Subject: Carrier for our clam beds

Hello,

We are a supply cooperative for clam growers on a tidal coast. Our members bring bagged clams in by hand or behind farm tractors, which sink. We want a tracked carrier with a load platform that rises, so that bags can be passed straight to a truck or landing stage. We expect to order 60 a year.

It has to carry 1,500 kg with the platform down and raise 1,000 kg. The platform floor should be no higher than 850 mm for loading and reach at least 1,900 mm. We need a clear load space of 1.4 by 1.7 m. Bags are about 1 m long and are stacked 800 mm high. They must not slide off, yet we must be able to load from any side.

The sand is soft, so please keep the mean ground pressure under 40 kPa when loaded, with 160 mm clear between the tracks. It should drive at 2 km/h, turn on the spot, and take a 15 degree slipway loaded or empty, platform down.

Machines do get caught by the tide. Engine, battery, controls and driver's place must stay dry in 2 m of sea water. The rest will be wet, salty and sandy every working day.

To fit our sheds and trailers it may be 2.0 m wide, 3.3 m long and 3.6 m high without the driver, and weigh 2,200 kg empty. Electrics should be 12 V, like our other machines.

It must stop when the driver lets go. The platform must stay up if a hose bursts, and must be safe to work under.

Members repair their own machines in farm workshops. We are looking for a middle-priced machine: sturdy, without luxuries.

Regards,
Purchasing, growers' cooperative

**Design reasoning**

## What sand, slipway and tide ask

I plan on 1,900 kg empty, so 3,400 kg loaded, or 33.4 kN.

- Slipway: 33.4 × sin 15° = 8.6 kN, plus about 5 kN of rolling drag.
- Turning on the spot, friction 0.8: 0.8 × 33.4 × 1.53 / 4 = 10.2 kN m, or 6.9 kN at each track.
- Tracks slipping: 0.8 × 33.4 / 2 = 13.3 kN each. This sizes the drive.

## Main choices

| Question | Taken | Rejected, and why |
|---|---|---|
| Where the engine sits | On a tower, floor underside at 2,445 mm | A sealed box on the chassis: its cooling and intake openings would have to be closed before each flood |
| How the platform rises | One-stage scissor | Upright columns: 850 less 160 mm leaves 690 mm of height for 1,050 mm of travel, so they must telescope or take load space |
| What pushes it | Three-stage telescopic ram | A plain ram with about 370 mm of stroke: 1,285 kg × 9.81 × 1.05 m / 0.37 m = 36 kN on average, against 20 kN for 1.4 m of lift over 0.877 m of stroke |
| How power reaches the tracks | Oil, through hoses | Chains from the tower would run in sand and salt water |

## The tower

Four 50 × 50 × 4 posts stand on the chassis' top frame. On a 15° side slope about 700 kg pushes sideways with 1.8 kN. Taken as plain cantilevers, the posts see 444 N × 2.1 m / 9,800 mm³ = 95 MPa, so S355 has ample reserve. The price is weight high up, ahead of the first ground roller's axle.

## Tracks that float and stay on

At the brief's mass limit, 3,700 kg needs 0.91 m² of ground. Belts 250 wide would need 1.81 m of contact each; 320 wide needs 1.42 m. I use 320 with 1.53 m between the outer roller axles.

Each bottom roller is a pair of wheels straddling the belt's guide horns, with 8 mm of play. Its shaft turns in two grease-filled bearings behind cassette seals, and a nipple flushes sand out past the lips. The idler runs between the horns with 4 mm each side.

Driving forward, the two runs of belt pull on the idler with cos 2.3° + cos 31.3° = 1.85 times the track's pull: 1.854 × 13.34 = 24.7 kN. The recoil spring is preloaded to that, so the idler stays put until the tracks slip. A coil 60 mm outside would need wire about 18 mm thick, an index of 42/18 = 2.3, too tight to wind. Nested disc springs fit: 36 sets of three. They give 20 mm for a trapped stone, then meet a stop. One M20 screw moves the whole pack, and lets the idler back 60 mm for a track change.

## Drive torque

Slip needs 13.3 kN × 0.172 m = 2,290 N m at each sprocket. A 250 cm³ motor on a 6:1 reducer is rated 3,000 N m and peaks at 4,720 N m at 220 bar. It turns at 18 cm³ × 2,600 rpm / 1,500 cm³ = 31 rpm, or 2.0 km/h before leakage.

At 120 bar it gives 2,580 N m, still above slip. Both tracks then take 2 × 46 l/min × 120 / 600 = 18 kW, so 22 kW suffices with a power limiter.

The reducer's pilot sits in a 20 mm drive plate. Its radius of 110 mm lies 9 mm inside the horn tips.

## Lifting 1,000 kg

Arms of 1,930 mm between pins swing from 2.4° to 50° and raise the deck 1,400 mm. Lowered, the deck's channels rest on the base channels, so the 1,500 kg bypasses arms and pins.

The ram is 521 mm closed and extends 877 mm. The hardest point is where its 45 mm stage takes over, at 34°: 1,285 kg × 9.81 × 1.93 m × cos 34° / 1.087 m = 18.6 kN. At 130 bar it pushes 20.7 kN. That is 11% in hand, and 1,500 kg cannot be raised fully.

The load-holding valve is on the tower, so the ram's own port has a burst valve. For work underneath, two props flip into the path of the lower roller tube. With a full load each holds 12.6 kN / tan 49° / 2 = 5.5 kN.

## Bags on an open deck

Twelve loose stakes stand in sockets round the edge; any can be lifted out. Four share a side's push at 15°: 3.8 kN × 0.4 m / 4 / 3,050 mm³ = 125 MPa, ignoring friction. With mesh hung between them, the middle two take a third each: 166 MPa, which S235 still bears.

## Materials and processes at 60 a year

| Pieces | Material | Process and what it asks |
|---|---|---|
| Track beams, sills, scissor arms, posts | S355 box | Sawn and welded; straight pieces, exposed ends plugged |
| Saddles, drive plates, lugs | S355 plate | Laser cut; flat profiles |
| Deck, floor and ladder frames | S235 box | Sawn and welded |
| 40 track wheels, 2 idlers | Ductile iron | Sand cast and turned; 3° draft, stock on treads |
| Roller shafts, spring rods | 42CrMo4 | Turned, zinc plated |
| Sprockets | 42CrMo4, 20 mm | Laser cut, hardened, bore ground |
| Lift pins, stub axles | Stainless 316 | Turned; they run wet |
| Hood panels | S235, 1.5 mm | Punched slots |
| Tanks, console | S235 sheet | Laser cut, folded, welded |

Engine set, pumps, valves, travel drives, ram, tracks, bearings and seals are bought.

## Hoses and wires

Four pressure hoses hang down the tower to the motors and one runs to the ram. All wiring stays up top. A foot switch feeds every valve coil; released, it centres the pumps and the lift spool. The stop button also stops the engine, and the spring brakes close.

## Build and service

Chassis and tower are welded first. Rollers, recoil packs, drives and tracks follow, then the scissor with its deck, the ram, the power pack and the hood. Recoil packs are closed, and opened, only in a press. Each wheel comes off its own end of the shaft; the nuts take 200 N m at most, because both shaft ends are relieved and one is drilled for grease. The hood tips outward 50° on a locking gas spring.

## Check against the brief

None of the changes asked for from here on is in the model yet, and each holds up its release.

| Target | Verdict |
|---|---|
| 2.0 × 3.3 × 3.6 m | Met: 1.80 × 2.94 × 3.23 m, 3.59 m high with the new railing |
| 2,200 kg empty | To be tested; estimate 1,900 kg before ballast, new railing and mesh |
| Carry 1,500 kg | To be tested |
| Raise 1,000 kg | To be tested; 11% margin before friction and the new mesh's weight |
| Floor 850 to 1,900 mm | Met: 758 to 2,158 mm |
| Load space 1.4 × 1.7 m | Met: 1.59 × 1.88 m between the stakes' sockets |
| 800 mm stack held, any side open | Missed in part: the tower blocks the front, so only three sides can be loaded: is that enough for the cooperative? The stakes, 914 mm high with gaps of 504 and 601 mm, hold bags that lie along the edge; lift-out mesh between them must hold the rest |
| Under 40 kPa | Met on estimated mass: 35 kPa with driver, at most 38 with ballast |
| 160 mm clearance | Met: 184 mm under the motor flanges |
| 2 km/h | To be tested; leakage takes some |
| Turn on the spot | Met: 1,190 N m to turn and 430 for rolling drag, of 3,000 at each sprocket |
| 15° slipway | Torque is ample; tipping estimated at 18°, to be tested. Too close for braking downhill: ballast low at the tail has to be worked out within the 300 kg left, railing and mesh included, then the slip and recoil sums redone |
| Dry in 2 m of water | Met: floor at 2,445 mm, oil tank at 2,060 mm |
| Stops when released | To be tested on the flat, missed on a slope: brakes close only when the engine stops, so it may creep. They must also close when the foot lifts, but only after the pumps have had time to halt the tracks: clamped at once, they could tip it downhill |
| Burst hose, work underneath | Burst valve to be tested; props provided |
| 12 V | Met |
| Farm repair | Met where a press is at hand: recoil packs, bearings and bushes need one |
| Middle price | Not costed |

Weak spots I accept:

- The beam's 5 mm lower wall bends locally where each saddle stands on its middle; it needs strain gauges during turns.
- A jammed track at peak torque drives the idler onto its stop.

Two I don't accept:

- The driver's railing is 687 mm high with no gate, so it guards only a seated driver. It must be 1,100 mm high, with its front posts outside the console's lid and a self-closing gate; 2,488 + 1,100 = 3,588 mm stays under 3.6 m.
- Bags must not overhang the deck's front edge, which rises close to the tower. Fixed mesh on the deck's front and the back of the driver's bay must keep bags and arms out of the gap.

design.py (build123d, millimetres) builds the pieces and their assembly, and ends with product, the parts list, where each made piece names the folder of its shop programs. Part 1 of 4:

FILE: design.py
"""Tracked beach clam carrier: rubber tracks, a scissor-lift stake deck, and a diesel-hydraulic power pack on a tower."""

import math
from collections import namedtuple
from itertools import product as cartesian

from build123d import *


SIDES = (-1, 1)  # the ladder side, the tank side; y runs from the tower to the far end of the deck

# ---------------------------------------------------------------- stock sections
BoxSection = namedtuple("BoxSection", "w h wall")
Pipe = namedtuple("Pipe", "d wall")
CORNER = 1.5  # outer corner radius of a box section, in walls
BEAM, CROSS, LEG = BoxSection(80, 50, 5), BoxSection(80, 80, 5), BoxSection(80, 50, 4)
SILL, STRINGER = BoxSection(50, 60, 6), BoxSection(50, 30, 3)
GUIDE, SHANK = BoxSection(80, 80, 4), BoxSection(70, 70, 4)
ARM, RAM_BEAM, RAM_CROSS = BoxSection(50, 70, 6), BoxSection(100, 70, 8), BoxSection(120, 80, 8)
CHANNEL = BoxSection(40, 80, 6)
POST, BAR, RAIL = BoxSection(50, 50, 4), BoxSection(40, 40, 3), BoxSection(30, 30, 2)
TIE, OUTER_TIE, ROLLER_TUBE = Pipe(40, 4), Pipe(33.7, 4), Pipe(50, 5)
RUNG, STAKE, SOCKET = Pipe(26.9, 2.6), Pipe(42.4, 2.6), Pipe(48.3, 2.3)
M10_SLEEVE, M8_SLEEVE = Pipe(16, 2.5), Pipe(14, 2.5)  # for bolts through box sections
CLEARANCE = {4: 4.5, 6: 6.6, 8: 9, 10: 11, 12: 13.5, 16: 17.5, 20: 22}  # holes for metric screws
PLUG_T, PLUG_PLAY = 3, 0.2  # the plates that are welded into the ends of box sections, to keep the sea out
NIPPLE_D, NIPPLE_PITCH, NIPPLE_TAPPED, CROSS_HOLE = 10, 1, 10, 4  # grease ways, for nipples DIN 71412

# ---------------------------------------------------------------- track and wheels
TRACK_X, TRACK_W, LINKS = 740, 320, 56
CARCASS, LUG_H, CORD_DEPTH = 24, 22, 18  # the steel cords lie under the inner face
LUG_FOOT, LUG_TOP, TREAD_GAP = 68, 46, 30
HORN_X, HORN_W, HORN_H, HORN_FOOT, HORN_TOP = 29, 18, 35, 50, 22
WINDOW_W, WINDOW_L = 34, 52
TRACK_Z = CARCASS + LUG_H
ROAD_D, SMALL_D, IDLER_D = 200, 160, 220
BOGIE_Y = 1298
ROAD_Y = [BOGIE_Y + y for y in (-765, -540, -315, 315, 540, 765)]
SMALL_Y = [BOGIE_Y + y for y in (-100, 100)]
TOP_Y = [817, 1398]
ROAD_Z, SMALL_Z = TRACK_Z + ROAD_D / 2, TRACK_Z + SMALL_D / 2
SPROCKET_Y, SPROCKET_Z, SPROCKET_R = 257, 282, 154
TOP_Z = SPROCKET_Z + SPROCKET_R - SMALL_D / 2
IDLER_Y, IDLER_Z = 2281, 290
TEETH, TOOTH_TIP_R, TOOTH_FOOT, TOOTH_TIP, SPROCKET_T = 12, 186, 46, 20, 20
SPOKES, SPOKE_W, SPOKE_R = 8, 24, (76, 126)

# a roller, along its axis from the middle: bearings 30 x 62 x 16 and cassette seals 40 x 62 x 10
HOUSING_D, HOUSING_BORE, HOUSING_END = 80, 55, 70
BEARING_BORE, BEARING_D, BEARING_W, BEARING_AT = 30, 62, 16, 44
SEAL_BORE, SEAL_W, SEAL_TRACK, SEAT_D = 40, 10, 42, BEARING_D - 0.02  # the seat is M7
END_FLOAT = 0.4  # a bore's shoulders stand closer than the shaft's, so that the wheel nuts can't preload the bearings
SHOULDER_AT, SLEEVE_AT = BEARING_AT - END_FLOAT / 2, BEARING_AT + BEARING_W
COLLAR_D, AXLE_THREAD, AXLE_PITCH, AXLE_END = 38, 20, 2.5, 130
HUB_D, HUB_AT, HUB_END = 58, 72, 100
HORN_PLAY = 8  # between the track's horns and the wheels' rims, which guide them
WEB_AT, WEB_T, RIM_AT, RIM_END, RIM_T = 87, 9, HORN_X + HORN_W / 2 + HORN_PLAY, 133, 9
AXLE_GREASE_AT = BEARING_AT - 5
RIBS, RIB_T, DRAFT, CAST_STOCK, NUT_SEAT_D = 4, 8, 3, 2, 46
IDLER_RIM_W, IDLER_RIM_T, IDLER_WEB, IDLER_NOSE = 32, 16, 14, 25

# travel drive, along its axis from the middle of the track, outboard positive
DRIVE_PILOT, DRIVE_PCD, DRIVE_SCREWS, DRIVE_FLANGE_D, DRIVE_PLATE_T = 160, 190, 9, 220, 20
DRIVE_PLATE_R = SPROCKET_R - HORN_H - 9  # the horns pass outside it, however the track wanders
OUTPUT_PILOT, OUTPUT_PCD, OUTPUT_SCREWS, OUTPUT_FLANGE_D, OUTPUT_D = 70, 110, 8, 140, 60
DRIVE_FACE = -BEAM.w / 2 - DRIVE_PLATE_T
DRIVE_RATIO, DRIVE_CLOCK, MOTOR_AT, MOTOR_END = 6, 20, -180, -330
MOTOR_FLANGE_D, MOTOR_FLANGE_T, MOTOR_PCD, MOTOR_SCREWS = 196, 15, 172, 4
PORTS, PORT_FACE, PORT_D, PORT_PITCH = [(side * 28, -105) for side in SIDES], -220, 20.955, 1.814  # G1/2
UNION_D, UNION_PITCH, UNION_FLATS, UNION_AT, UNION_L = 22, 1.5, 27, 10, 12  # 24 degree cone ISO 8434-1, 15L
ELBOW_REACH, ELBOW_RISE, ELBOW_LEAN = 160, 75, 20

# ---------------------------------------------------------------- chassis
BEAM_Y, BEAM_Z = (460, 2115), 200
CROSS_Y, CROSS_Z = (505, 1253, 1900), BEAM_Z + BEAM.h
SILL_X, SILL_Z, SILL_END = 530, 495, 2560
SILL_TOP, SILL_OUT, SILL_IN = SILL_Z + SILL.h, SILL_X + SILL.w / 2, SILL_X - SILL.w / 2
TAIL_TIE_Y = SILL_END - 40  # this tie lies flat, under the sweep of the inner arms' ends
GUARD_Y, GUARD_L, STRINGER_X = 85, 1130, (-280, 0, 280)
SADDLE_T, SADDLE_W, CAP_T, GUSSET_T = 20, 104, 4, 8
DRIVE_GUSSET, DRIVE_GUSSET_T, DRIVE_GUSSET_IN = (150, 78), 10, 13
KEEL_T, KEEL_Z, KEEL_NOSE = 20, (60, 112), 35  # the guard bar between the track's horns
GUIDE_Y, YOKE_TRAVEL, YOKE_T, YOKE_BACK_T = (1765, 2080), 60, 12, 20
YOKE_BACK_Z = (2 - GUIDE.h / 2, 62)  # about the idler's axis: it passes over the end of the track beam
YOKE_Y, SHANK_L, ADJUSTER_Y, ADJUSTER_W, ADJUSTER_T = GUIDE_Y[1] + YOKE_TRAVEL, 280, 1670, 65, 45
# the recoil pack: disc springs EN 16983 in nested sets that face each other, held preloaded on a rod between seat and cup
SPRING_D, SPRING_BORE, DISC_T, DISC_H, DISCS_NESTED, DISC_SETS = 60, 30.5, 3, 4.7, 3, 36
SPRING_FREE, SPRING_FITTED, SPRING_PRELOAD = DISC_SETS * (DISC_H + (DISCS_NESTED - 1) * DISC_T), 359, 24700
RECOIL, RECOIL_STOP_T, RECOIL_STOP_SPIGOT = 20, 3, 20  # the spring gives so far; then the rod meets its stop
ROD_D, ROD_HEAD_D, ROD_HEAD_T, ROD_THREAD, ROD_STUD, ROD_RELIEF = 30, 39, 6, 20, 28, 5
SPANNER_HOLE, SPANNER_DEPTH, SPANNER_PCD = 5, 6, 18  # in the rod's head, for a face spanner
PACK_D, CUP_FLOOR, CUP_BORE = SPRING_D + 1, 8, 44  # seat and cup reach past the rims of the end discs
SEAT_T, SEAT_SPIGOT, SEAT_POCKET, ADJUSTER_L, ADJUSTER_PITCH = 12, 46, 6, 160, 2.5
CUP_L, ROD_L = CUP_FLOOR + ROD_HEAD_T + RECOIL + RECOIL_STOP_T, CUP_FLOOR + SPRING_FITTED - SEAT_SPIGOT
SEAT_HOLE, SEAT_TAPPED = 40, 33  # for the rod

# ---------------------------------------------------------------- scissor lift and deck
DECK_W, DECK_Y, DECK_T, LIFT = 1800, (640, 2700), 3, 1400
LIFT_RAIL_L, PIVOT_IN = 2050, 55
PIVOT_Y, BASE_PIN_Z = DECK_Y[0] + PIVOT_IN, SILL_TOP + CHANNEL.h / 2
DECK_PIN_Z, DECK_Z = BASE_PIN_Z + CHANNEL.h, SILL_TOP + 2 * CHANNEL.h
DECK_TOP = DECK_Z + BAR.h + DECK_T
WEB_OUT = SILL_IN + CHANNEL.w
WEB_IN = WEB_OUT - CHANNEL.wall
ARM_L, ARM_END, ARM_BEVEL, OUTER_X, INNER_X = 1930, 40, 35, 468, 401
FOLDED = math.degrees(math.asin(CHANNEL.h / ARM_L))
RAISED = math.degrees(math.asin((CHANNEL.h + LIFT) / ARM_L))
OUTER_TIES, INNER_TIES = ((405, -12), (1525, 12)), (200, 1440)  # along the arm, and off its middle
BOSS_D, BOSS_PROUD, BUSH_D, BUSH_FLANGE, PIN_D, PIN_PLAY = 50, 4, 40, 3, 35, 0.2
BUSH_PRESS, DOUBLER, CHEEK, CHEEK_PLAY = 0.08, (700, 30, 12), (100, 10), 1
SIDE_GAP, SHIM_D, SHIM_T = 3, 45, 2.5  # beside each bush; shims are picked to leave 0.5 of it, whatever the frames' widths
THRUST = ARM.w / 2 + BOSS_PROUD + BUSH_FLANGE
FLAG_T, FLAG_REACH, PIN_L, DECK_PIN_L = 6, 45, 125, 180
PIN_GREASE_AT, DECK_PIN_GREASE_AT = 85, 33  # from the nipple's end to the middle of the bush
ROLLER_TUBE_L, STUB_COLLAR, GUIDE_ROLLER_D, GUIDE_ROLLER_W = 1000, 6, 66, 29
ROOT_CHAMFER = 5  # on the roller, to clear the R6 in the corners of a rolled channel
JOURNAL_D, ROLLER_BUSH_D, ROLLER_BUSH_L = 30, 36, 20
STUB_END, ROLLER_WASHER = STUB_COLLAR + ROLLER_BUSH_L + 1, (40, 8.4, 3)
RAM_BEAM_AT, LUG_REACH, LUG_R, LUG_T, RAM_EYE_W, RAM_PIN_D, RAM_FLAG_REACH = 585, 65, 32, 15, 44, 35, 42
RAM_AT = RAM_BEAM_AT + RAM_BEAM.w / 2 + LUG_REACH
RAM_FOOT = (CROSS_Y[2] - RAM_CROSS.w / 2 - LUG_REACH, CROSS_Z + RAM_CROSS.h / 2)
RAM_STAGES, RAM_BARREL_D, RAM_FLOOR, RAM_COLLAR, RAM_HEAD, RAM_PORT = (75, 60, 45), 95, 52, 30, 12, 70
# the service props: each is flipped over from its rest into the way of the raised scissor's lower roller tube
PROP_Y, PROP_Z, PROP_L, PROP_W, PROP_T, PROP_TURN = 2110, SILL_Z + SILL.h / 2, 165, 46, 12, 155
PROP_COLLAR, PROP_REST = (40, 8), (100, 44, 6)
STAKE_X, STAKE_IN, STAKE_L, SOCKET_L = 820, 65, 955, 58
STAKE_ROWS = [DECK_Y[0] + STAKE_IN + k * (DECK_Y[1] - DECK_Y[0] - 2 * STAKE_IN) / 3 for k in range(4)]
STAKES = [(STAKE_X * (2 * i - 3) / 3, y) for k, y in enumerate(STAKE_ROWS) for i in range(4) if k in (0, 3) or i in (0, 3)]
DECK_BAR_Y = [660, 980, 1304, 1670, 2036, 2360, 2680]


def ram_head(angle):
    """Where the ram's upper pin lies (y, z) when the arms stand at this angle."""
    turn = math.radians(angle)
    return PIVOT_Y + RAM_AT * math.cos(turn), BASE_PIN_Z + (ARM_L - RAM_AT) * math.sin(turn)


RAM_CLOSED = math.dist(RAM_FOOT, ram_head(FOLDED))
RAM_STROKE = (math.dist(RAM_FOOT, ram_head(RAISED)) - RAM_CLOSED) / len(RAM_STAGES)
RAM_MOUTH = RAM_CLOSED - 85

# ---------------------------------------------------------------- tower
POST_Y = (25, 600)
LONG_TIE_Y = (POST_Y[0], POST_Y[1] - (POST.w - BAR.w) / 2)  # the rear one is flush with its posts' fronts, clear of the rising arms
TIE_Z, FLOOR_Z, FLOOR_X, FLOOR_Y = 1048, 2445, (-820, 740), (-200, 630)
FLOOR_TOP = FLOOR_Z + BAR.h
LADDER_X, LADDER_Y, LADDER_FOOT, RUNG_Z, RUNG_PITCH, RUNGS = -745, (30, 340), 555, 592, 300, 6
BAY_X, BAY_T, RAILING_TOP, RAILING_MID = (FLOOR_X[0], -375), 3, 3175, 2842
GATE_Y = (-15, 355)  # the posts on both sides of the way in
HOOD_X, HOOD_TOP, HOOD_T, HOOD_BARS = (-350, FLOOR_X[1]), 3167, 1.5, (2880, 3050)
HOOD_L, HOOD_W, HOOD_H = HOOD_X[1] - HOOD_X[0], FLOOR_Y[1] - FLOOR_Y[0], HOOD_TOP - FLOOR_TOP - HOOD_T
PANEL_GAP = 2
SLOT_W, SLOT_L, SLOT_PITCH, SLOT_ROW, SLOT_Z = 10, 50, 30, 34, 110
LONG_FIELDS, LONG_ROWS = ((80, 14), (525, 17)), 15  # the first slot from the panel's edge, and the slots in a row
END_FIELDS, END_ROWS = ((55, 10), (365, 15)), 13
EXHAUST_Y, EXHAUST_Z, EXHAUST_D = 215, 3092, 80
EAR_Y, EAR_OUT, EAR_T, EAR_X, EAR_BASE = (-60, 490), 24, 6, -315, (6, 34)
HOOD_HINGE, HOOD_OPEN, EAR_PLAY = (HOOD_X[1] + EAR_OUT, FLOOR_TOP), 50, 0.5  # x and z; it tips outward, off the fillers, filters and battery
STAY_BAR_X, STAY_Y, STAY_FOOT = 60, 564, (270, FLOOR_TOP + EAR_OUT)  # the gas spring that lifts, stops and locks the hood
STAY_HEAD = (STAY_BAR_X - sum(EAR_BASE) / 2, HOOD_TOP - HOOD_T - RAIL.h - EAR_OUT)
STAY_TUBE, STAY_ROD_D, STAY_EYE, STAY_MOUTH, STAY_GLAND = Pipe(22, 1.5), 10, (18, 5), 130, 30
CONSOLE_Z, CONSOLE_DEPTH, LID_H, LID_T, SHEET_T = 2535, 152, 55, 1.5, 2
LID_HINGE_IN, LID_HINGE_L, LID_HINGE_OUT, LEAF_W, LEAF_T, KNUCKLE_L, KNUCKLE_D, HINGE_PIN_D = 76, 70, 4, 20, 2, 24, 7.5, 4
BOX_X, BOX_Y, BOX_L, BOX_W, BOX_DEPTH, BOARD_X = -625, -120, 300, 92, 100, -55  # under the console's top
TOP_T, TOP_IN, PANEL, GASKET_T, GASKET_SQUEEZE = 5, 4, (336, 124), 2, 0.3
CONTROL_D, CONTROL_ROWS, LEVER_X, LAMP_X, SWITCH_X = 22, (22, -24), (-105, -45, 30), (-100, -50, 0), 118  # the driver's row first
GLANDS, PANEL_SCREW_X, PANEL_SCREW_Y = list(cartesian((70, 115), (-21, 21))), (-160, -55, 55, 160), 55
CONTROL_DEPTH, LAMP_DEPTH, THROTTLE_X = 42, 32, -420
PEDAL_X, PEDAL_Y, PEDAL_STUDS, PEDAL_T = -640, -20, 100, 3
BOARD_L, BOARD_W, BOARD_T, STANDOFF_L = 160, 84, 1.6, 8
BOARD_HOLES = list(cartesian((-75, 0, 75), (-37, 37)))
SUPPLY_PLUG, PEDAL_PLUG, COIL_PLUG, PLUG_PITCH = (60, -28), (18, -26), (-16, -24), 5.08
LEVER_PLUG_X, LEVER_PLUG_Y = (-50, 0, 50), 28

# ---------------------------------------------------------------- tanks and power pack
Tank = namedtuple("Tank", "length w h filler")
OIL_TANK, FUEL_TANK, TANK_T = Tank(375, 220, 300, (40, -72)), Tank(310, 195, 380, (-100, -45)), 3  # the oil's filler lies outside the floor
OIL_X, OIL_Y, SHELF_Z, SHELF_Y, SHELF_OUT = 693, 187.5, 2018, (25, 350), 740
FUEL_X, FUEL_Y, FUEL_PADS = 335, -62, (230, 440)
PAD_L, PAD_W, PAD_T, PAD_HOLES, OIL_PAD_X, FUEL_PAD_Y = 120, 30, 12, 80, 645, -78
STUB_D, STUB_BORE, STUB_L, NECK_THREAD, NECK_PITCH, NECK_BORE, NECK_L = 19, 15, 40, 48, 2, 38, 45
PORT_HOLE, SUCTION_D, SUCTION_BORE = 19, 25, 21
OIL_END_PORTS, SUCTION_PORT, CASE_PORT = ((75, 45), (75, 240)), (-70, 60), (-55, 220)  # across or along the tank, and up
OIL_DRAIN, OIL_LEVEL, TANK_BOSS, PLUG_D, PLUG_THREAD_PITCH = (10, 20), (110, 260), (30, 10), 16, 1.5
FUEL_PORTS, FUEL_STUB_D, FUEL_STUB_BORE = ((0, 35), (-100, 253)), 10, 6  # both hoses lie in bends, which give as the engine rocks
FUEL_RETURN, THROTTLE_ARM = (295, -130, 90), (230, 150, 170)  # on the engine; the return lies 130 under the exhaust manifold
ENGINE_X, ENGINE_Y, CRANK_Z = 40, 320, 2660
MOUNT_X, MOUNT_Y, MOUNT_D, MOUNT_H, ENGINE_FOOT_T = (110, 420), 230, 50, 40, 10
PUMP_PILOT, PUMP_BOLTS, PUMP_FLANGE_T = 82.55, 106.4, 12  # SAE A, two bolts
VALVE_X, VALVE_Y, VALVE_PORT_PITCH, VALVE_FEET, VALVE_BOLTS = -62, -90, 55, 195, 35
FILTER_X, FILTER_Z, FILTER_D, FILTER_L, FILTER_THREAD, FILTER_PITCH = 172, 245, 96, 145, 26.441, 1.814  # G3/4
COOLER_IN, TAIL_PIPE_OUT = (550, -235, 20), 20  # on the power unit; the tail pipe ends outside the hood
BATTERY_X, BATTERY_Y, BATTERY, TRAY_T, STRAP_W, STRAP_LIP = -165, 475, (242, 175, 190), 3, 30, 26  # battery case L2
STRAP_Y, FOAM_T, FOAM_SQUEEZE = -30, 12, 4  # the strap passes beside the poles, and presses through a strip of foam
BEARER_X = [FLOOR_X[0] + BAR.w / 2, LADDER_X, -SILL_X, HOOD_X[0] + 5, SILL_X, FLOOR_X[1] - BAR.w / 2]
JOIST_X = (BEARER_X[3] + BAR.w / 2, SILL_X - BAR.w / 2)

BOTTOM = (Align.CENTER, Align.CENTER, Align.MIN)


# ================================================================ shapes that pieces share
def box_section(section, length, down=(), across=(), bevel=0):
    """Box section along x, about its middle. Holes (x, d) go down or across it."""
    w, h, wall = section
    slant = math.tan(math.radians(bevel)) * h
    with BuildPart() as tube:
        with BuildSketch(Plane.YZ):
            RectangleRounded(w, h, CORNER * wall)
            RectangleRounded(w - 2 * wall, h - 2 * wall, (CORNER - 1) * wall, mode=Mode.SUBTRACT)
        extrude(amount=length / 2 + abs(slant), both=True)
        if bevel:
            with BuildSketch(Plane.XZ):
                Polygon((-length / 2 - slant, -h), (length / 2 - slant, -h), (length / 2 + slant, h), (slant - length / 2, h), align=None)
            extrude(amount=w, both=True, mode=Mode.INTERSECT)
        for x, d in down:
            with Locations((x, 0, 0)):
                Hole(d / 2)
        for x, d in across:
            with Locations(Plane.XZ * Pos(x, 0)):
                Hole(d / 2)
    return tube.part


def pipe(section, length):
    """Round tube along x, about its middle."""
    with BuildPart() as tube:
        with BuildSketch(Plane.YZ):
            Circle(section.d / 2)
            Circle(section.d / 2 - section.wall, mode=Mode.SUBTRACT)
        extrude(amount=length / 2, both=True)
    return tube.part


def rectangle(length, width, radius=0):
    with BuildSketch() as outline:
        RectangleRounded(length, width, radius) if radius else Rectangle(length, width)
    return outline.sketch


def polygon(*corners):
    with BuildSketch() as outline:
        with BuildLine():
            Polyline(*corners, close=True)
        make_face()
    return outline.sketch


def disc(d):
    with BuildSketch() as outline:
        Circle(d / 2)
    return outline.sketch


def tangent(centre, radius, point, hand):
    """Where a line from the point touches the circle."""
    way = math.atan2(point[1] - centre[1], point[0] - centre[0]) + hand * math.acos(radius / math.dist(centre, point))
    return centre[0] + radius * math.cos(way), centre[1] + radius * math.sin(way)


def eye(radius, *corners):
    """A round end at the origin that runs out into these corners, clockwise."""
    first, last = tangent((0, 0), radius, corners[0], 1), tangent((0, 0), radius, corners[-1], -1)
    with BuildSketch() as outline:
        with BuildLine():
            Polyline(first, *corners, last)
            TangentArc(last, first, tangent=Vector(last) - Vector(corners[-1]))
        make_face()
    return outline.sketch


def plate(outline, thickness, holes=()):
    """A flat piece about its middle plane, with holes (x, y, d)."""
    with BuildPart() as flat:
        extrude(outline, amount=thickness / 2, both=True)
        for x, y, d in holes:
            with Locations((x, y, 0)):
                Hole(d / 2)
    return flat.part


def folded(corners, thickness, length):
    """Sheet along x, folded through these corners (y, z) of its middle line; the inner radius is one thickness."""
    with BuildPart() as sheet:
        with BuildSketch(Plane.YZ):
            with BuildLine():
                FilletPolyline(*corners, radius=1.5 * thickness)
            trace(line_width=thickness)
        extrude(amount=length / 2, both=True)
    return sheet.part


def spun(*corners):
    """A sketch of corners (r, z) to revolve about z."""
    return Plane.XZ * polygon(*corners)


def sleeve(outside, bore, z0, z1, edge=0.5):
    """A turned ring on z, with its edges broken."""
    with BuildPart() as ring:
        with Locations((0, 0, z0)):
            Cylinder(outside / 2, z1 - z0, align=BOTTOM)
            if bore:
                Cylinder(bore / 2, z1 - z0, align=BOTTOM, mode=Mode.SUBTRACT)
        if edge:
            chamfer(ring.edges().filter_by(GeomType.CIRCLE), edge)
    return ring.part


def block(x, y, z, radius=0, mode=Mode.ADD):
    """Adds a block between these limits to the piece being built."""
    solid = Solid.make_box(x[1] - x[0], y[1] - y[0], z[1] - z[0], Plane((x[0], y[0], z[0])))
    add(solid.fillet(radius, solid.edges()) if radius else solid, mode=mode)


def drum(d, start, end, mode=Mode.ADD):
    """Adds a cylinder between two points to the piece being built."""
    way = Vector(end) - Vector(start)
    add(Solid.make_cylinder(d / 2, way.length, Plane(start, z_dir=way)), mode=mode)


def grease_way(mouth, outlet):
    """Drills the piece being built along z from a nipple's thread at this end, and across to its outside at the outlet."""
    way = math.copysign(1, outlet - mouth)
    drum(NIPPLE_D, (0, 0, mouth), (0, 0, mouth + way * NIPPLE_TAPPED), Mode.SUBTRACT)
    drum(NIPPLE_D - NIPPLE_PITCH, (0, 0, mouth), (0, 0, outlet + way * CROSS_HOLE), Mode.SUBTRACT)
    drum(CROSS_HOLE, (0, 0, outlet), (0, 30, outlet), Mode.SUBTRACT)


def end_plug(section, bevel=0):
    """The plate that fits into a box section's end, square or aslant."""
    w, h, wall = section
    slant = math.radians(bevel)
    height = (h - 2 * wall) / math.cos(slant) - PLUG_T * math.tan(slant)
    return plate(rectangle(w - 2 * wall - PLUG_PLAY, round(height - PLUG_PLAY, 1), (CORNER - 1) * wall / math.cos(slant)), PLUG_T)


def hexagon(flats, z0, z1):
    with BuildSketch(Plane.XY.offset(z0)) as outline:
        RegularPolygon(flats / 2, 6, major_radius=False)
    extrude(outline.sketch, amount=z1 - z0)


def circle_of(d, count, start=0):
    return [(d / 2 * math.cos(math.radians(start + k * 360 / count)), d / 2 * math.sin(math.radians(start + k * 360 / count))) for k in range(count)]


def grid_of(length, width):
    return [(i * length / 2, j * width / 2) for i in SIDES for j in SIDES]


# ================================================================ track
def track_wraps():
    """The wheels that shape the track, each with the angles between which it is wrapped, starting on top of the sprocket."""
    wheels = [(SPROCKET_Y, SPROCKET_Z, SPROCKET_R), (ROAD_Y[0], ROAD_Z, ROAD_D / 2), (ROAD_Y[-1], ROAD_Z, ROAD_D / 2),
              (IDLER_Y, IDLER_Z, IDLER_D / 2), (TOP_Y[1], TOP_Z, SMALL_D / 2)]
    leaves = [math.atan2(b[1] - a[1], b[0] - a[0]) - math.acos((a[2] - b[2]) / math.dist(a[:2], b[:2]))
              for a, b in zip(wheels, wheels[1:] + wheels[:1])]
    return [(*wheel, leaves[k - 1], leaves[k - 1] + (leaves[k] - leaves[k - 1]) % math.tau) for k, wheel in enumerate(wheels)]


def on_wheel(wrap, angle, depth):
    return Vector(wrap[0] + (wrap[2] + depth) * math.cos(angle), wrap[1] + (wrap[2] + depth) * math.sin(angle))


def track_line(depth):
    """The track's arcs and straights at this depth under its inner face."""
    wraps, edges = track_wraps(), []
    for wrap, following in zip(wraps, wraps[1:] + wraps[:1]):
        arc = [on_wheel(wrap, angle, depth) for angle in (wrap[3], (wrap[3] + wrap[4]) / 2, wrap[4])]
        edges += [Edge.make_three_point_arc(*arc), Edge.make_line(arc[-1], on_wheel(following, following[3], depth))]
    return edges


def track_places(offset):
    """A plane on the track's inner face for each link: x across, y along, z outward."""
    edges, places = track_line(CORD_DEPTH), []
    pitch = sum(edge.length for edge in edges) / LINKS
    for link in range(LINKS):
        run, k = (link + offset) * pitch, 0
        while run > edges[k].length:
            run, k = run - edges[k].length, k + 1
        point, way = edges[k] @ (run / edges[k].length), edges[k] % (run / edges[k].length)
        outward = Vector(0, way.Y, -way.X)
        places.append(Plane(Vector(0, point.X, point.Y) - outward * CORD_DEPTH, x_dir=(1, 0, 0), z_dir=outward))
    return places


def make_rubber_track():
    """One endless belt: two rows of tread lugs, two rows of guide horns, and a window for a tooth between each two cores."""
    foot_w = (TRACK_W - TREAD_GAP) / 2 - 1
    with BuildPart() as lug:
        with BuildSketch(Plane.XY.offset(CARCASS - 8)):
            Rectangle(foot_w, LUG_FOOT)
        with BuildSketch(Plane.XY.offset(CARCASS + LUG_H)):
            Rectangle(foot_w - 14, LUG_TOP)
        loft()
    with BuildPart() as horn:
        with BuildSketch(Plane.YZ):
            Polygon((-HORN_FOOT / 2, 2), (-HORN_TOP / 2, -HORN_H), (HORN_TOP / 2, -HORN_H), (HORN_FOOT / 2, 2), align=None)
        extrude(amount=HORN_W / 2, both=True)
    cores = track_places(0.5)
    with BuildPart() as track:
        with BuildSketch(Plane.YZ):
            add(Face(Wire(track_line(CARCASS))))
            add(Face(Wire(track_line(0))), mode=Mode.SUBTRACT)
        extrude(amount=TRACK_W / 2, both=True)
        with Locations(*track_places(0)):
            Box(WINDOW_W, WINDOW_L, 2 * CARCASS + 6, mode=Mode.SUBTRACT)
        with Locations(*[core * Pos(side * (TREAD_GAP + foot_w) / 2, 0) for core in cores for side in SIDES]):
            add(lug.part)
        with Locations(*[core * Pos(side * HORN_X, 0) for core in cores for side in SIDES]):
            add(horn.part)
        split(bisect_by=Plane.XY)  # the ground presses the lugs flat
    return track.part


# ================================================================ rollers and idler
def wheel_outline(d, stock=0):
    """Half the section of a dished wheel; with stock, that of its casting."""
    lean = math.tan(math.radians(DRAFT))
    rim, hub, back, front = d / 2 - RIM_T, HUB_D / 2, WEB_AT - WEB_T / 2, WEB_AT + WEB_T / 2
    tread = [(d / 2 + stock, RIM_AT), (d / 2 + stock + 1, WEB_AT), (d / 2 + stock, RIM_END)] if stock else [(d / 2 - 1, RIM_AT), (d / 2, RIM_AT + 1),
            (d / 2, RIM_END - 1), (d / 2 - 1, RIM_END)]
    nose = [(0, HUB_AT - stock), (hub - lean * stock, HUB_AT - stock)]
    roots = [(hub + lean * (back - HUB_AT), back), (rim - lean * (back - RIM_AT), back), (rim - lean * (RIM_END - front), front),
             (hub + lean * (HUB_END - front), front)]
    with BuildSketch() as section:
        add(polygon(*nose, *roots[:2], (rim, RIM_AT), *tread, (rim, RIM_END), *roots[2:], (hub, HUB_END + CAST_STOCK), (0, HUB_END + CAST_STOCK)))
        fillet([v for v in section.vertices() if any(math.dist((v.X, v.Y), root) < 0.01 for root in roots)], 4)
    return Plane.XZ * section.sketch


def wheel_body(d, stock=0):
    """The wheel without its bore: rim, web, hub, and ribs in the dish."""
    with BuildPart() as wheel:
        revolve(wheel_outline(d, stock), Axis.Z)
        for k in range(RIBS):
            with BuildSketch(Plane.YZ.rotated((0, 0, 45 + k * 360 / RIBS)).offset(HUB_D / 2 - 5)) as rib:
                Polygon((-RIB_T / 2 - 1, WEB_AT), (RIB_T / 2 + 1, WEB_AT), (RIB_T / 2 - 1, HUB_END + 1), (1 - RIB_T / 2, HUB_END + 1), align=None)
                with Locations((0, WEB_AT)):
                    Rectangle(2 * RIB_T + 2, WEB_T / 2, align=(Align.CENTER, Align.MIN))
                fillet([v for v in rib.vertices().group_by(Axis.Y)[1] if abs(v.X) < RIB_T], 3)
            extrude(amount=d / 2 - RIM_T / 2 - HUB_D / 2 + 5)
    return wheel.part


def dished_wheel(d):
    """The rim overhangs the housing, and guides the track's horns; the bore is set in sealing compound."""
    with BuildPart() as wheel:
        add(wheel_body(d))
        drum(NUT_SEAT_D, (0, 0, HUB_END), (0, 0, RIM_END), Mode.SUBTRACT)
        Hole(BEARING_BORE / 2)
        chamfer([e for e in wheel.edges().filter_by(GeomType.CIRCLE) if abs(e.radius - BEARING_BORE / 2) < 0.01 and e.arc_center.Z < WEB_AT], 0.5)
    return wheel.part


def make_road_wheel():
    return dished_wheel(ROAD_D)


def make_small_wheel():
    return dished_wheel(SMALL_D)


def make_wheel_spacer():
    """It carries the seal's sleeve, and lets the wheel clamp the bearing's inner ring."""
    return sleeve(SEAL_BORE, BEARING_BORE, SLEEVE_AT, HUB_AT)


def bearing_bore():
    """The bore of a roller's housing or idler's hub: a seat with a shoulder and a lead-in at each end."""
    half = [(HOUSING_BORE / 2, SHOULDER_AT), (SEAT_D / 2, SHOULDER_AT), (SEAT_D / 2, HOUSING_END - 1), (SEAT_D / 2 + 1, HOUSING_END), (0, HOUSING_END)]
    return spun(*half, *[(r, -z) for r, z in reversed(half)])


def make_roller_housing():
    with BuildPart() as housing:
        add(sleeve(HOUSING_D, 0, -HOUSING_END, HOUSING_END, 1))
        revolve(bearing_bore(), Axis.Z, mode=Mode.SUBTRACT)
    return housing.part


def make_roller_shaft():
    """Collar, bearing seats (k6), wheel seats, and M20 ends behind a relief. Grease comes in between the bearings, and flushes both seals."""
    seat, wheel, thread, shoulder = BEARING_BORE / 2 + 0.005, BEARING_BORE / 2 - 0.025, AXLE_THREAD / 2, HUB_END - 3
    half = [(COLLAR_D / 2, BEARING_AT), (seat, BEARING_AT), (seat, SLEEVE_AT - 1), (wheel, SLEEVE_AT), (wheel, shoulder - 1), (wheel - 1, shoulder),
            (thread - 2, shoulder), (thread - 2, shoulder + 5), (thread, shoulder + 5), (thread, AXLE_END - 2), (thread - 2, AXLE_END), (0, AXLE_END)]
    with BuildPart() as shaft:
        revolve(spun(*half, *[(r, -z) for r, z in reversed(half)]), Axis.Z)
        grease_way(AXLE_END, AXLE_GREASE_AT)
    return shaft.part


def make_bearing_inner_ring():
    return sleeve(40.4, BEARING_BORE, BEARING_AT, SLEEVE_AT, 0.5)


def make_bearing_outer_ring():
    """With the balls or rollers and their cage, which stand back from the rings' faces."""
    with BuildPart() as ring:
        add(sleeve(BEARING_D, 52, BEARING_AT, SLEEVE_AT, 0.5))
        add(sleeve(54, 40.5, BEARING_AT + 1, SLEEVE_AT - 1, 0))
    return ring.part


def make_lip_seal():
    """The case of the cassette seal, with its lips."""
    z0, z1, lip = SLEEVE_AT + 1, SLEEVE_AT + SEAL_W - 1, SEAL_TRACK / 2
    with BuildPart() as seal:
        revolve(spun((BEARING_D / 2, z0), (BEARING_D / 2, z1), (lip, z1), (lip, z0 + 2), (lip + 3, z0 + 2), (lip + 3, z1 - 2.5),
                     (BEARING_D / 2 - 2.5, z1 - 2.5), (BEARING_D / 2 - 2.5, z0)), Axis.Z)
    return seal.part


def make_seal_sleeve():
    """The cassette's own ground stainless track, on which the lips run; its flange throws the sand off."""
    z0, z1, bore, flange = SLEEVE_AT + 2, SLEEVE_AT + 1 + SEAL_W, SEAL_BORE / 2 - 0.02, BEARING_D / 2 - 0.5
    with BuildPart() as track:
        revolve(spun((bore, z0), (SEAL_TRACK / 2, z0), (SEAL_TRACK / 2, z1 - 1.5), (flange, z1 - 1.5), (flange, z1), (bore, z1)), Axis.Z)
    return track.part


def idler_body(stock=0):
    """Hub, web and the rim that runs between the track's horns; with stock, the casting."""
    lean, hub, rim = math.tan(math.radians(DRAFT)), HOUSING_D / 2, IDLER_D / 2 - IDLER_RIM_T
    nose = HOUSING_END - IDLER_NOSE  # each end of the hub is turned, to be gripped
    ends = [(hub + stock, HOUSING_END + stock)] if stock else [(hub - 1, HOUSING_END), (hub, HOUSING_END - 1), (hub, nose),
                                                               (hub + 2 + lean * (HOUSING_END + 2 - nose), nose)]
    roots = [(hub + 2 + lean * (HOUSING_END + 2 - IDLER_WEB / 2), IDLER_WEB / 2), (rim - 1, IDLER_WEB / 2)]
    tread = [(IDLER_D / 2 + stock, IDLER_RIM_W / 2)] if stock else [(IDLER_D / 2 - 2, IDLER_RIM_W / 2), (IDLER_D / 2, IDLER_RIM_W / 2 - 2)]
    half = [(0, HOUSING_END + stock), *ends, *roots, (rim, IDLER_RIM_W / 2), *tread]
    with BuildSketch() as section:
        add(polygon(*half, *[(IDLER_D / 2 + stock + 0.5, 0)] * bool(stock), *[(r, -z) for r, z in reversed(half)]))
        fillet([v for v in section.vertices() if any(math.dist((v.X, abs(v.Y)), root) < 0.01 for root in roots)], 5)
    with BuildPart() as idler:
        revolve(Plane.XZ * section.sketch, Axis.Z)
    return idler.part


def make_idler():
    with BuildPart() as idler:
        add(idler_body())
        revolve(bearing_bore(), Axis.Z, mode=Mode.SUBTRACT)
    return idler.part


def make_idler_spacer():
    return sleeve(SEAL_BORE, BEARING_BORE, SLEEVE_AT, HUB_END - YOKE_T)


def make_yoke_cheek():
    """The track's pull keeps the idler's shaft at the end of the slot."""
    back = YOKE_Y + YOKE_BACK_T - IDLER_Y
    with BuildPart() as cheek:
        add(plate(eye(62, (back, YOKE_BACK_Z[0] + 3), (back, YOKE_BACK_Z[1] - 3)), YOKE_T))
        with BuildSketch():
            SlotCenterPoint((40, 0), (0, 0), BEARING_BORE + 0.4)
        extrude(amount=YOKE_T, both=True, mode=Mode.SUBTRACT)
    return cheek.part


def make_yoke_back():
    outline = rectangle(2 * HUB_END + 20, YOKE_BACK_Z[1] - YOKE_BACK_Z[0], 4)
    return plate(outline, YOKE_BACK_T, [(0, -sum(YOKE_BACK_Z) / 2, RECOIL_STOP_SPIGOT + 0.2)])


def make_recoil_stop():
    """Its head centres the spring's cup and stops the rod; its spigot is plug-welded into the yoke's back."""
    with BuildPart() as stop:
        with Locations((0, 0, -RECOIL_STOP_T)):
            Cylinder(CUP_BORE / 2 - 0.2, RECOIL_STOP_T, align=BOTTOM)
        Cylinder(RECOIL_STOP_SPIGOT / 2, YOKE_BACK_T - 3, align=BOTTOM)
        rims = stop.edges().filter_by(GeomType.CIRCLE).sort_by(Axis.Z)
        chamfer([rims[0], rims[-1]], 1)
    return stop.part


def make_yoke_shank():
    return box_section(SHANK, SHANK_L)


def make_spring_cup():
    """Its floor holds the spring, its rim bears on the yoke, and the rod's head has room to move in it."""
    with BuildPart() as cup:
        add(sleeve(PACK_D, SPRING_BORE, 0, CUP_FLOOR))
        add(sleeve(PACK_D, CUP_BORE, 0, CUP_L))
    return cup.part


def make_recoil_spring():
    return sleeve(SPRING_D, SPRING_BORE, 0, SPRING_FITTED, 0)


def make_spring_rod():
    """It guides the discs. Its stud is screwed into the seat up to the shoulder, which sets the preload."""
    head, shank, thread, tip = ROD_HEAD_D / 2, ROD_D / 2, ROD_THREAD / 2, ROD_L + ROD_STUD
    with BuildPart() as rod:
        revolve(spun((0, -ROD_HEAD_T), (head, -ROD_HEAD_T), (head, 0), (shank, 0), (shank, ROD_L), (thread - 2, ROD_L),
                     (thread - 2, ROD_L + ROD_RELIEF), (thread, ROD_L + ROD_RELIEF), (thread, tip - 2), (thread - 2, tip), (0, tip)), Axis.Z)
        chamfer([e for e in rod.edges().filter_by(GeomType.CIRCLE) if e.radius > thread + 1 and abs(e.arc_center.Z) > 1], 0.5)
        for x, y in circle_of(SPANNER_PCD, 2):
            drum(SPANNER_HOLE, (x, y, -ROD_HEAD_T), (x, y, SPANNER_DEPTH - ROD_HEAD_T), Mode.SUBTRACT)
    return rod.part


def make_spring_seat():
    """A spigot centres the spring and is tapped for the rod; a pocket takes the tip of the adjusting screw."""
    with BuildPart() as seat:
        Cylinder(PACK_D / 2, SEAT_T, align=BOTTOM)
        Cylinder(ROD_D / 2, SEAT_T + SEAT_SPIGOT, align=BOTTOM)
        chamfer(seat.edges().sort_by(Axis.Z)[-1], 0.5)
        Cylinder(10.5, SEAT_POCKET, align=BOTTOM, mode=Mode.SUBTRACT)
        drum(ROD_THREAD, (0, 0, SEAT_T + SEAT_SPIGOT - SEAT_HOLE), (0, 0, SEAT_T + SEAT_SPIGOT), Mode.SUBTRACT)
    return seat.part


# ================================================================ sprocket and travel drive
def make_sprocket():
    root = math.sqrt(SPROCKET_R**2 - (TOOTH_FOOT / 2) ** 2)
    with BuildSketch() as windows:
        Circle(SPOKE_R[1])
        Circle(SPOKE_R[0], mode=Mode.SUBTRACT)
        with PolarLocations(SPROCKET_R / 2, SPOKES):
            Rectangle(SPROCKET_R, SPOKE_W, mode=Mode.SUBTRACT)
        fillet(windows.vertices(), 12)
    with BuildPart() as sprocket:
        with BuildSketch() as outline:
            Circle(SPROCKET_R)
            with PolarLocations(0, TEETH):
                Polygon((root - 10, -TOOTH_FOOT / 2), (root, -TOOTH_FOOT / 2), (TOOTH_TIP_R, -TOOTH_TIP / 2), (TOOTH_TIP_R, TOOTH_TIP / 2),
                        (root, TOOTH_FOOT / 2), (root - 10, TOOTH_FOOT / 2), align=None)
            fillet(outline.vertices(), 6)
            add(windows.sketch, mode=Mode.SUBTRACT)
        extrude(amount=SPROCKET_T / 2, both=True)
        Hole(OUTPUT_PILOT / 2)
        with Locations(*circle_of(OUTPUT_PCD, OUTPUT_SCREWS)):
            Hole(CLEARANCE[16] / 2)
    return sprocket.part


def make_reducer_case():
    """Pilot, flange, the bore of the two taper bearings, and the ring gear."""
    with BuildPart() as case:
        revolve(spun((47.5, -36), (DRIVE_PILOT / 2 - 1, -36), (DRIVE_PILOT / 2 - 0.03, -37), (DRIVE_PILOT / 2 - 0.03, DRIVE_FACE),
                     (DRIVE_FLANGE_D / 2, DRIVE_FACE),
                     (DRIVE_FLANGE_D / 2, DRIVE_FACE - 18), (78, DRIVE_FACE - 18), (78, -110), (88, -118), (88, -152), (MOTOR_FLANGE_D / 2, -158),
                     (MOTOR_FLANGE_D / 2, MOTOR_AT), (16, MOTOR_AT), (16, -170), (74, -170),
                     (74, -120), (47.5, -120), (47.5, -92), (43, -92), (43, -70), (47.5, -70)), Axis.Z)
        for x, y in circle_of(DRIVE_PCD, DRIVE_SCREWS, -90):
            drum(12, (x, y, DRIVE_FACE), (x, y, DRIVE_FACE - 18), Mode.SUBTRACT)
        for x, y in circle_of(MOTOR_PCD, MOTOR_SCREWS, 45):
            drum(10, (x, y, MOTOR_AT), (x, y, MOTOR_AT + 20), Mode.SUBTRACT)
    return case.part


def make_reducer_output():
    """Sprocket flange, shaft, carrier and its three planets."""
    face = -SPROCKET_T / 2
    with BuildPart() as output:
        revolve(spun((0, 24), (20, 24), (22, 16), (OUTPUT_PILOT / 2 - 1, 16), (OUTPUT_PILOT / 2 - 0.03, 15), (OUTPUT_PILOT / 2 - 0.03, face),
                     (OUTPUT_FLANGE_D / 2, face),
                     (OUTPUT_FLANGE_D / 2, face - 20), (OUTPUT_D / 2, face - 20), (OUTPUT_D / 2, -115), (35, -115), (35, -122), (68, -122),
                     (68, -135), (0, -135)), Axis.Z)
        for x, y in circle_of(88, 3):
            drum(58, (x, y, -135), (x, y, -167))
        for x, y in circle_of(OUTPUT_PCD, OUTPUT_SCREWS):
            drum(16, (x, y, face), (x, y, face - 20), Mode.SUBTRACT)
    return output.part


def make_reducer_bearing():
    """Taper roller bearing 32012."""
    return sleeve(95, OUTPUT_D + 0.06, 0, 23)


def make_face_seal():
    return sleeve(95, OUTPUT_D + 0.06, 0, 9)


def make_travel_motor():
    """Brake housing, gear set, valve cover and the port block of the orbital motor."""
    with BuildPart() as motor:
        revolve(spun((15.05, MOTOR_AT), (MOTOR_FLANGE_D / 2, MOTOR_AT), (MOTOR_FLANGE_D / 2, MOTOR_AT - MOTOR_FLANGE_T),
                     (70, MOTOR_AT - MOTOR_FLANGE_T), (70, -240), (62, -245), (62, -295), (58, -297), (58, MOTOR_END + 6), (52, MOTOR_END),
                     (0, MOTOR_END),
                     (0, -305), (15.05, -305), (15.05, -291), (46, -291), (46, -249), (15.05, -249), (15.05, -226), (56, -226), (56, -204),
                     (15.05, -204)), Axis.Z)
        block((PORTS[0][0] - 18, PORTS[1][0] + 18), (PORTS[0][1] - 18, -56), (PORT_FACE, MOTOR_AT - 2), 3)
        for x, y in PORTS:
            drum(PORT_D, (x, y, PORT_FACE), (x, y, PORT_FACE + 18), Mode.SUBTRACT)
        for x, y in circle_of(MOTOR_PCD, MOTOR_SCREWS, 45):
            drum(CLEARANCE[10], (x, y, MOTOR_AT), (x, y, MOTOR_AT - MOTOR_FLANGE_T), Mode.SUBTRACT)
        for x, y in circle_of(84, 7):
            drum(15, (x, y, MOTOR_END), (x, y, MOTOR_END - 8))
    return motor.part


def make_motor_rotor():
    """Sun wheel, shaft, brake discs and star."""
    with BuildPart() as rotor:
        revolve(spun((0, -137), (14, -137), (14, -170), (15, -170), (15, -205), (55, -205), (55, -225), (15, -225), (15, -249.5), (45, -249.5),
                     (45, -290.5), (15, -290.5), (15, -303), (0, -303)), Axis.Z)
    return rotor.part


def make_port_adaptor():
    """A straight G1/2 stud, which a socket screws into the motor."""
    with BuildPart() as adaptor:
        hexagon(UNION_FLATS, 0, UNION_AT)
        drum(PORT_D, (0, 0, -14), (0, 0, 0))
        drum(UNION_D, (0, 0, UNION_AT), (0, 0, UNION_AT + UNION_L))
        Hole(6)
    return adaptor.part


def make_port_elbow():
    """A cone with its collar, a length of steel pipe, and a swept bend with the hose's ferrule; it is not turned to fit it."""
    cone = UNION_AT + UNION_L
    with BuildPart() as elbow:
        with BuildLine() as way:
            FilletPolyline((0, 0, cone), (0, 0, ELBOW_REACH), (ELBOW_RISE, 0, ELBOW_REACH), radius=32)
        with BuildSketch(Plane.XY.offset(cone)):
            Circle(7.5)
        sweep(path=way.line)
        drum(UNION_D - 2, (0, 0, cone), (0, 0, cone + 5))
        drum(28, (ELBOW_RISE - 35, 0, ELBOW_REACH), (ELBOW_RISE, 0, ELBOW_REACH))
    return elbow.part


def make_union_nut():
    """It turns on the elbow, and draws its collar against the adaptor."""
    shoulder = UNION_AT + UNION_L + 5
    with BuildPart() as nut:
        hexagon(UNION_FLATS, UNION_AT + 3, shoulder + 4)
        drum(UNION_D, (0, 0, UNION_AT), (0, 0, shoulder), Mode.SUBTRACT)
        Hole(7.6)
    return nut.part


# ================================================================ chassis
def make_track_beam():
    return box_section(BEAM, BEAM_Y[1] - BEAM_Y[0])


def make_beam_plug():
    return end_plug(BEAM)


def make_cross_member():
    return box_section(CROSS, 2 * (TRACK_X + BEAM.w / 2 - CAP_T))


def make_rear_cross_member():
    """It takes the ram's push."""
    return box_section(RAM_CROSS, 2 * TRACK_X - GUIDE.w)


def make_cross_member_cap():
    return plate(rectangle(CROSS.w - 4, CROSS.h - 4, 6), CAP_T)

def saddle(rise):
    """The housing's axis is the origin, and the beam's face lies this far above it."""
    with BuildPart() as seat:
        add(plate(polygon((-SADDLE_W / 2, rise), (-HOUSING_D / 2 - 7, 12), (HOUSING_D / 2 + 7, 12), (SADDLE_W / 2, rise)), SADDLE_T))
        Hole(HOUSING_D / 2)
    return seat.part


def make_road_saddle():
    return saddle(BEAM_Z - ROAD_Z)


def make_deep_saddle():
    return saddle(BEAM_Z - SMALL_Z)


def make_top_saddle():
    return saddle(TOP_Z - CROSS_Z)


def make_drive_plate():
    """It straddles the front cross member, and laps the beam's side between the first two road wheels."""
    front, back = (CROSS_Y[0] + side * CROSS.w / 2 - SPROCKET_Y for side in SIDES)
    low, high = CROSS_Z - SPROCKET_Z, CROSS_Z + CROSS.h - SPROCKET_Z
    tail = [(back + y, low + z) for y, z in ((135, 50), (135, -28), (67, -28), (40, 4), (0, 4))]
    outline = eye(DRIVE_PLATE_R, (back + 40, high + 40), *tail, (back, high), (front, high), (front, low - 8))
    return plate(outline, DRIVE_PLATE_T, [(0, 0, DRIVE_PILOT),
                                          *[(x, y, CLEARANCE[12]) for x, y in circle_of(DRIVE_PCD, DRIVE_SCREWS, 180 - DRIVE_CLOCK)]])


def make_drive_gusset():
    reach, depth = DRIVE_GUSSET
    return plate(polygon((0, 0), (reach, 0), (reach, 10), (10, depth), (0, depth)), DRIVE_GUSSET_T)


def make_track_keel():
    """It hangs under the bottom rollers' housings, and catches a track that has lifted off the rims; in running it touches nothing."""
    (low, high), end = KEEL_Z, ROAD_Y[-1] - BOGIE_Y
    half = [(end, low), (end + KEEL_NOSE, low + 20), (end + KEEL_NOSE, high)]
    housings = [(y - BOGIE_Y, z, HOUSING_D + 0.4) for ys, z in ((ROAD_Y, ROAD_Z), (SMALL_Y, SMALL_Z)) for y in ys]
    return plate(polygon(*half, *[(-y, z) for y, z in reversed(half)]), KEEL_T, housings)


def make_tensioner_guide():
    return box_section(GUIDE, GUIDE_Y[1] - GUIDE_Y[0])


def make_adjuster_block():
    """It stands on the track beam, in line with the guide; x is its height."""
    return plate(rectangle(GUIDE.h, ADJUSTER_W), ADJUSTER_T, [(0, 0, 20)])


def make_leg():
    return box_section(LEG, SILL_Z - CROSS_Z - CROSS.h)


def make_leg_gusset():
    return plate(polygon((0, 0), (170, 0), (170, -15), (15, -130), (0, -130)), GUSSET_T)


def make_tail_gusset():
    return plate(polygon((0, 0), (450, 0), (345, -65), (15, -150), (0, -150)), GUSSET_T)


SILL_Y = (SILL.w + SILL_END - CAP_T) / 2


def make_sill():
    return box_section(SILL, SILL_END - CAP_T - SILL.w)


def make_front_bar():
    return box_section(SILL, 2 * (SILL_OUT - CAP_T))


def make_sill_tie():
    return box_section(SILL, 2 * SILL_IN)


def make_sill_cap():
    return plate(rectangle(SILL.w - 4, SILL.h - 4, 4), CAP_T)


def make_guard_bar():
    return box_section(SILL, GUARD_L)


def make_guard_plug():
    return end_plug(SILL)


def make_guard_stringer():
    return box_section(STRINGER, CROSS_Y[0] - CROSS.w / 2 - GUARD_Y - SILL.w / 2)


# ================================================================ scissor lift
LIFT_RAIL_HOLES = [(PIVOT_IN, PIN_D + 1), (PIVOT_IN + FLAG_REACH, 6), (LIFT_RAIL_L - 22, 25)]


def make_lift_rail():
    """A channel from x = 0, its back on z = 0."""
    with BuildPart() as rail:
        with BuildSketch(Plane.YZ):
            Rectangle(CHANNEL.h, CHANNEL.w, align=(Align.CENTER, Align.MIN))
            with Locations((0, CHANNEL.wall)):
                Rectangle(CHANNEL.h - 2 * CHANNEL.wall, CHANNEL.w, align=(Align.CENTER, Align.MIN), mode=Mode.SUBTRACT)
        extrude(amount=LIFT_RAIL_L)
        for x, d in LIFT_RAIL_HOLES:
            with Locations((x, 0, 0)):
                Hole(d / 2)
    return rail.part


def make_base_sleeve():
    return sleeve(BOSS_D - 5, PIN_D, OUTER_X + THRUST + SIDE_GAP - WEB_IN, 0)


def make_rail_cheek():
    """It stands on the base channel's lower flange and closes it round the sleeve, so that the sleeve is held at both ends."""
    return plate(Pos(0, -CHEEK_PLAY / 2) * rectangle(CHEEK[0], CHANNEL.h - 2 * CHANNEL.wall - CHEEK_PLAY, 3), CHEEK[1], [(0, 0, BOSS_D - 4.6)])


def make_deck_sleeve():
    return sleeve(BOSS_D - 5, PIN_D, INNER_X + THRUST + SIDE_GAP - WEB_IN, 0)


def make_deck_hanger():
    rise = DECK_Z - DECK_PIN_Z
    return plate(eye(33, (4 - PIVOT_IN, rise), (BAR.w - PIVOT_IN, rise)), 10, [(0, 0, BOSS_D - 4.6)])


ARM_HOLES = [(k * ARM_L / 2, BOSS_D) for k in (-1, 0, 1)]


def make_outer_arm():
    """The ends are cut aslant, to clear the frames as the arm swings."""
    return box_section(ARM, ARM_L + 2 * ARM_END, across=ARM_HOLES, bevel=-ARM_BEVEL)


def make_inner_arm():
    return box_section(ARM, ARM_L + 2 * ARM_END, across=[*ARM_HOLES, (FLAG_REACH, 6)], bevel=ARM_BEVEL)


def make_arm_plug():
    return end_plug(ARM, ARM_BEVEL)


def make_arm_doubler():
    """One lies over and one under each arm at the middle pin, where it bends most; welded as a pair, they leave it straight."""
    return plate(rectangle(*DOUBLER[:2], 6), DOUBLER[2])


def make_arm_boss():
    """Each pair is welded in on one mandrel, which keeps the bores in line."""
    return sleeve(BOSS_D - 0.1, BUSH_D, -ARM.w / 2, ARM.w / 2 + BOSS_PROUD)


def make_pivot_bush():
    """Pressed in up to its flange, which takes the thrust; it is greased through its pin."""
    seat, flange = (BUSH_D + BUSH_PRESS) / 2, BOSS_D / 2 - 1
    with BuildPart() as bush:
        revolve(spun((PIN_D / 2, 1.5 - ARM.w / 2), (PIN_D / 2 + 0.5, 1 - ARM.w / 2), (BUSH_D / 2 - 0.5, 1 - ARM.w / 2), (seat, 2 - ARM.w / 2),
                     (seat, THRUST - BUSH_FLANGE),
                     (flange, THRUST - BUSH_FLANGE), (flange, THRUST), (PIN_D / 2 + 0.5, THRUST), (PIN_D / 2, THRUST - 0.5)), Axis.Z)
    return bush.part


def make_outer_tie():
    return pipe(OUTER_TIE, 2 * OUTER_X - ARM.w)


def make_inner_tie():
    return pipe(TIE, 2 * INNER_X - ARM.w)


def make_ram_beam():
    return box_section(RAM_BEAM, 2 * INNER_X - ARM.w)


def make_ram_lug():
    return plate(eye(LUG_R, (LUG_REACH, LUG_R - 4), (LUG_REACH, 4 - LUG_R)), LUG_T, [(0, 0, RAM_PIN_D), (RAM_FLAG_REACH, 0, 8)])


def make_roller_tube():
    return pipe(ROLLER_TUBE, ROLLER_TUBE_L)


def make_stub_axle():
    spigot, journal, end = ROLLER_TUBE.d / 2 - ROLLER_TUBE.wall - 0.15, (JOURNAL_D - PIN_PLAY) / 2, STUB_END
    with BuildPart() as axle:
        revolve(spun((0, -40), (spigot - 1, -40), (spigot, -39), (spigot, 0), (24, 0), (24, STUB_COLLAR), (journal, STUB_COLLAR), (journal, end - 1),
                     (journal - 1, end), (0, end)), Axis.Z)
        drum(8, (0, 0, end - 22), (0, 0, end), Mode.SUBTRACT)
    return axle.part


def make_guide_roller():
    """Recessed for the washer and screw that keep it on its axle."""
    with BuildPart() as roller:
        add(sleeve(GUIDE_ROLLER_D, ROLLER_BUSH_D, 0, GUIDE_ROLLER_W, 0))
        chamfer(roller.edges().filter_by(GeomType.CIRCLE).group_by(Axis.Z)[-1].sort_by(SortBy.RADIUS)[-1], ROOT_CHAMFER)
        chamfer(roller.edges().filter_by(GeomType.CIRCLE).group_by(Axis.Z)[0], 1)
        drum(ROLLER_WASHER[0] + 4, (0, 0, ROLLER_BUSH_L), (0, 0, GUIDE_ROLLER_W), Mode.SUBTRACT)
    return roller.part


def make_roller_bush():
    return sleeve(ROLLER_BUSH_D + BUSH_PRESS / 2, JOURNAL_D, 0, ROLLER_BUSH_L)


def pin(d, length, nipple, outlet):
    """The end at z = FLAG_T is welded into its flag."""
    with BuildPart() as body:
        add(sleeve(d - PIN_PLAY, 0, FLAG_T - length, FLAG_T, 1))
        grease_way(nipple, outlet)
    return body.part
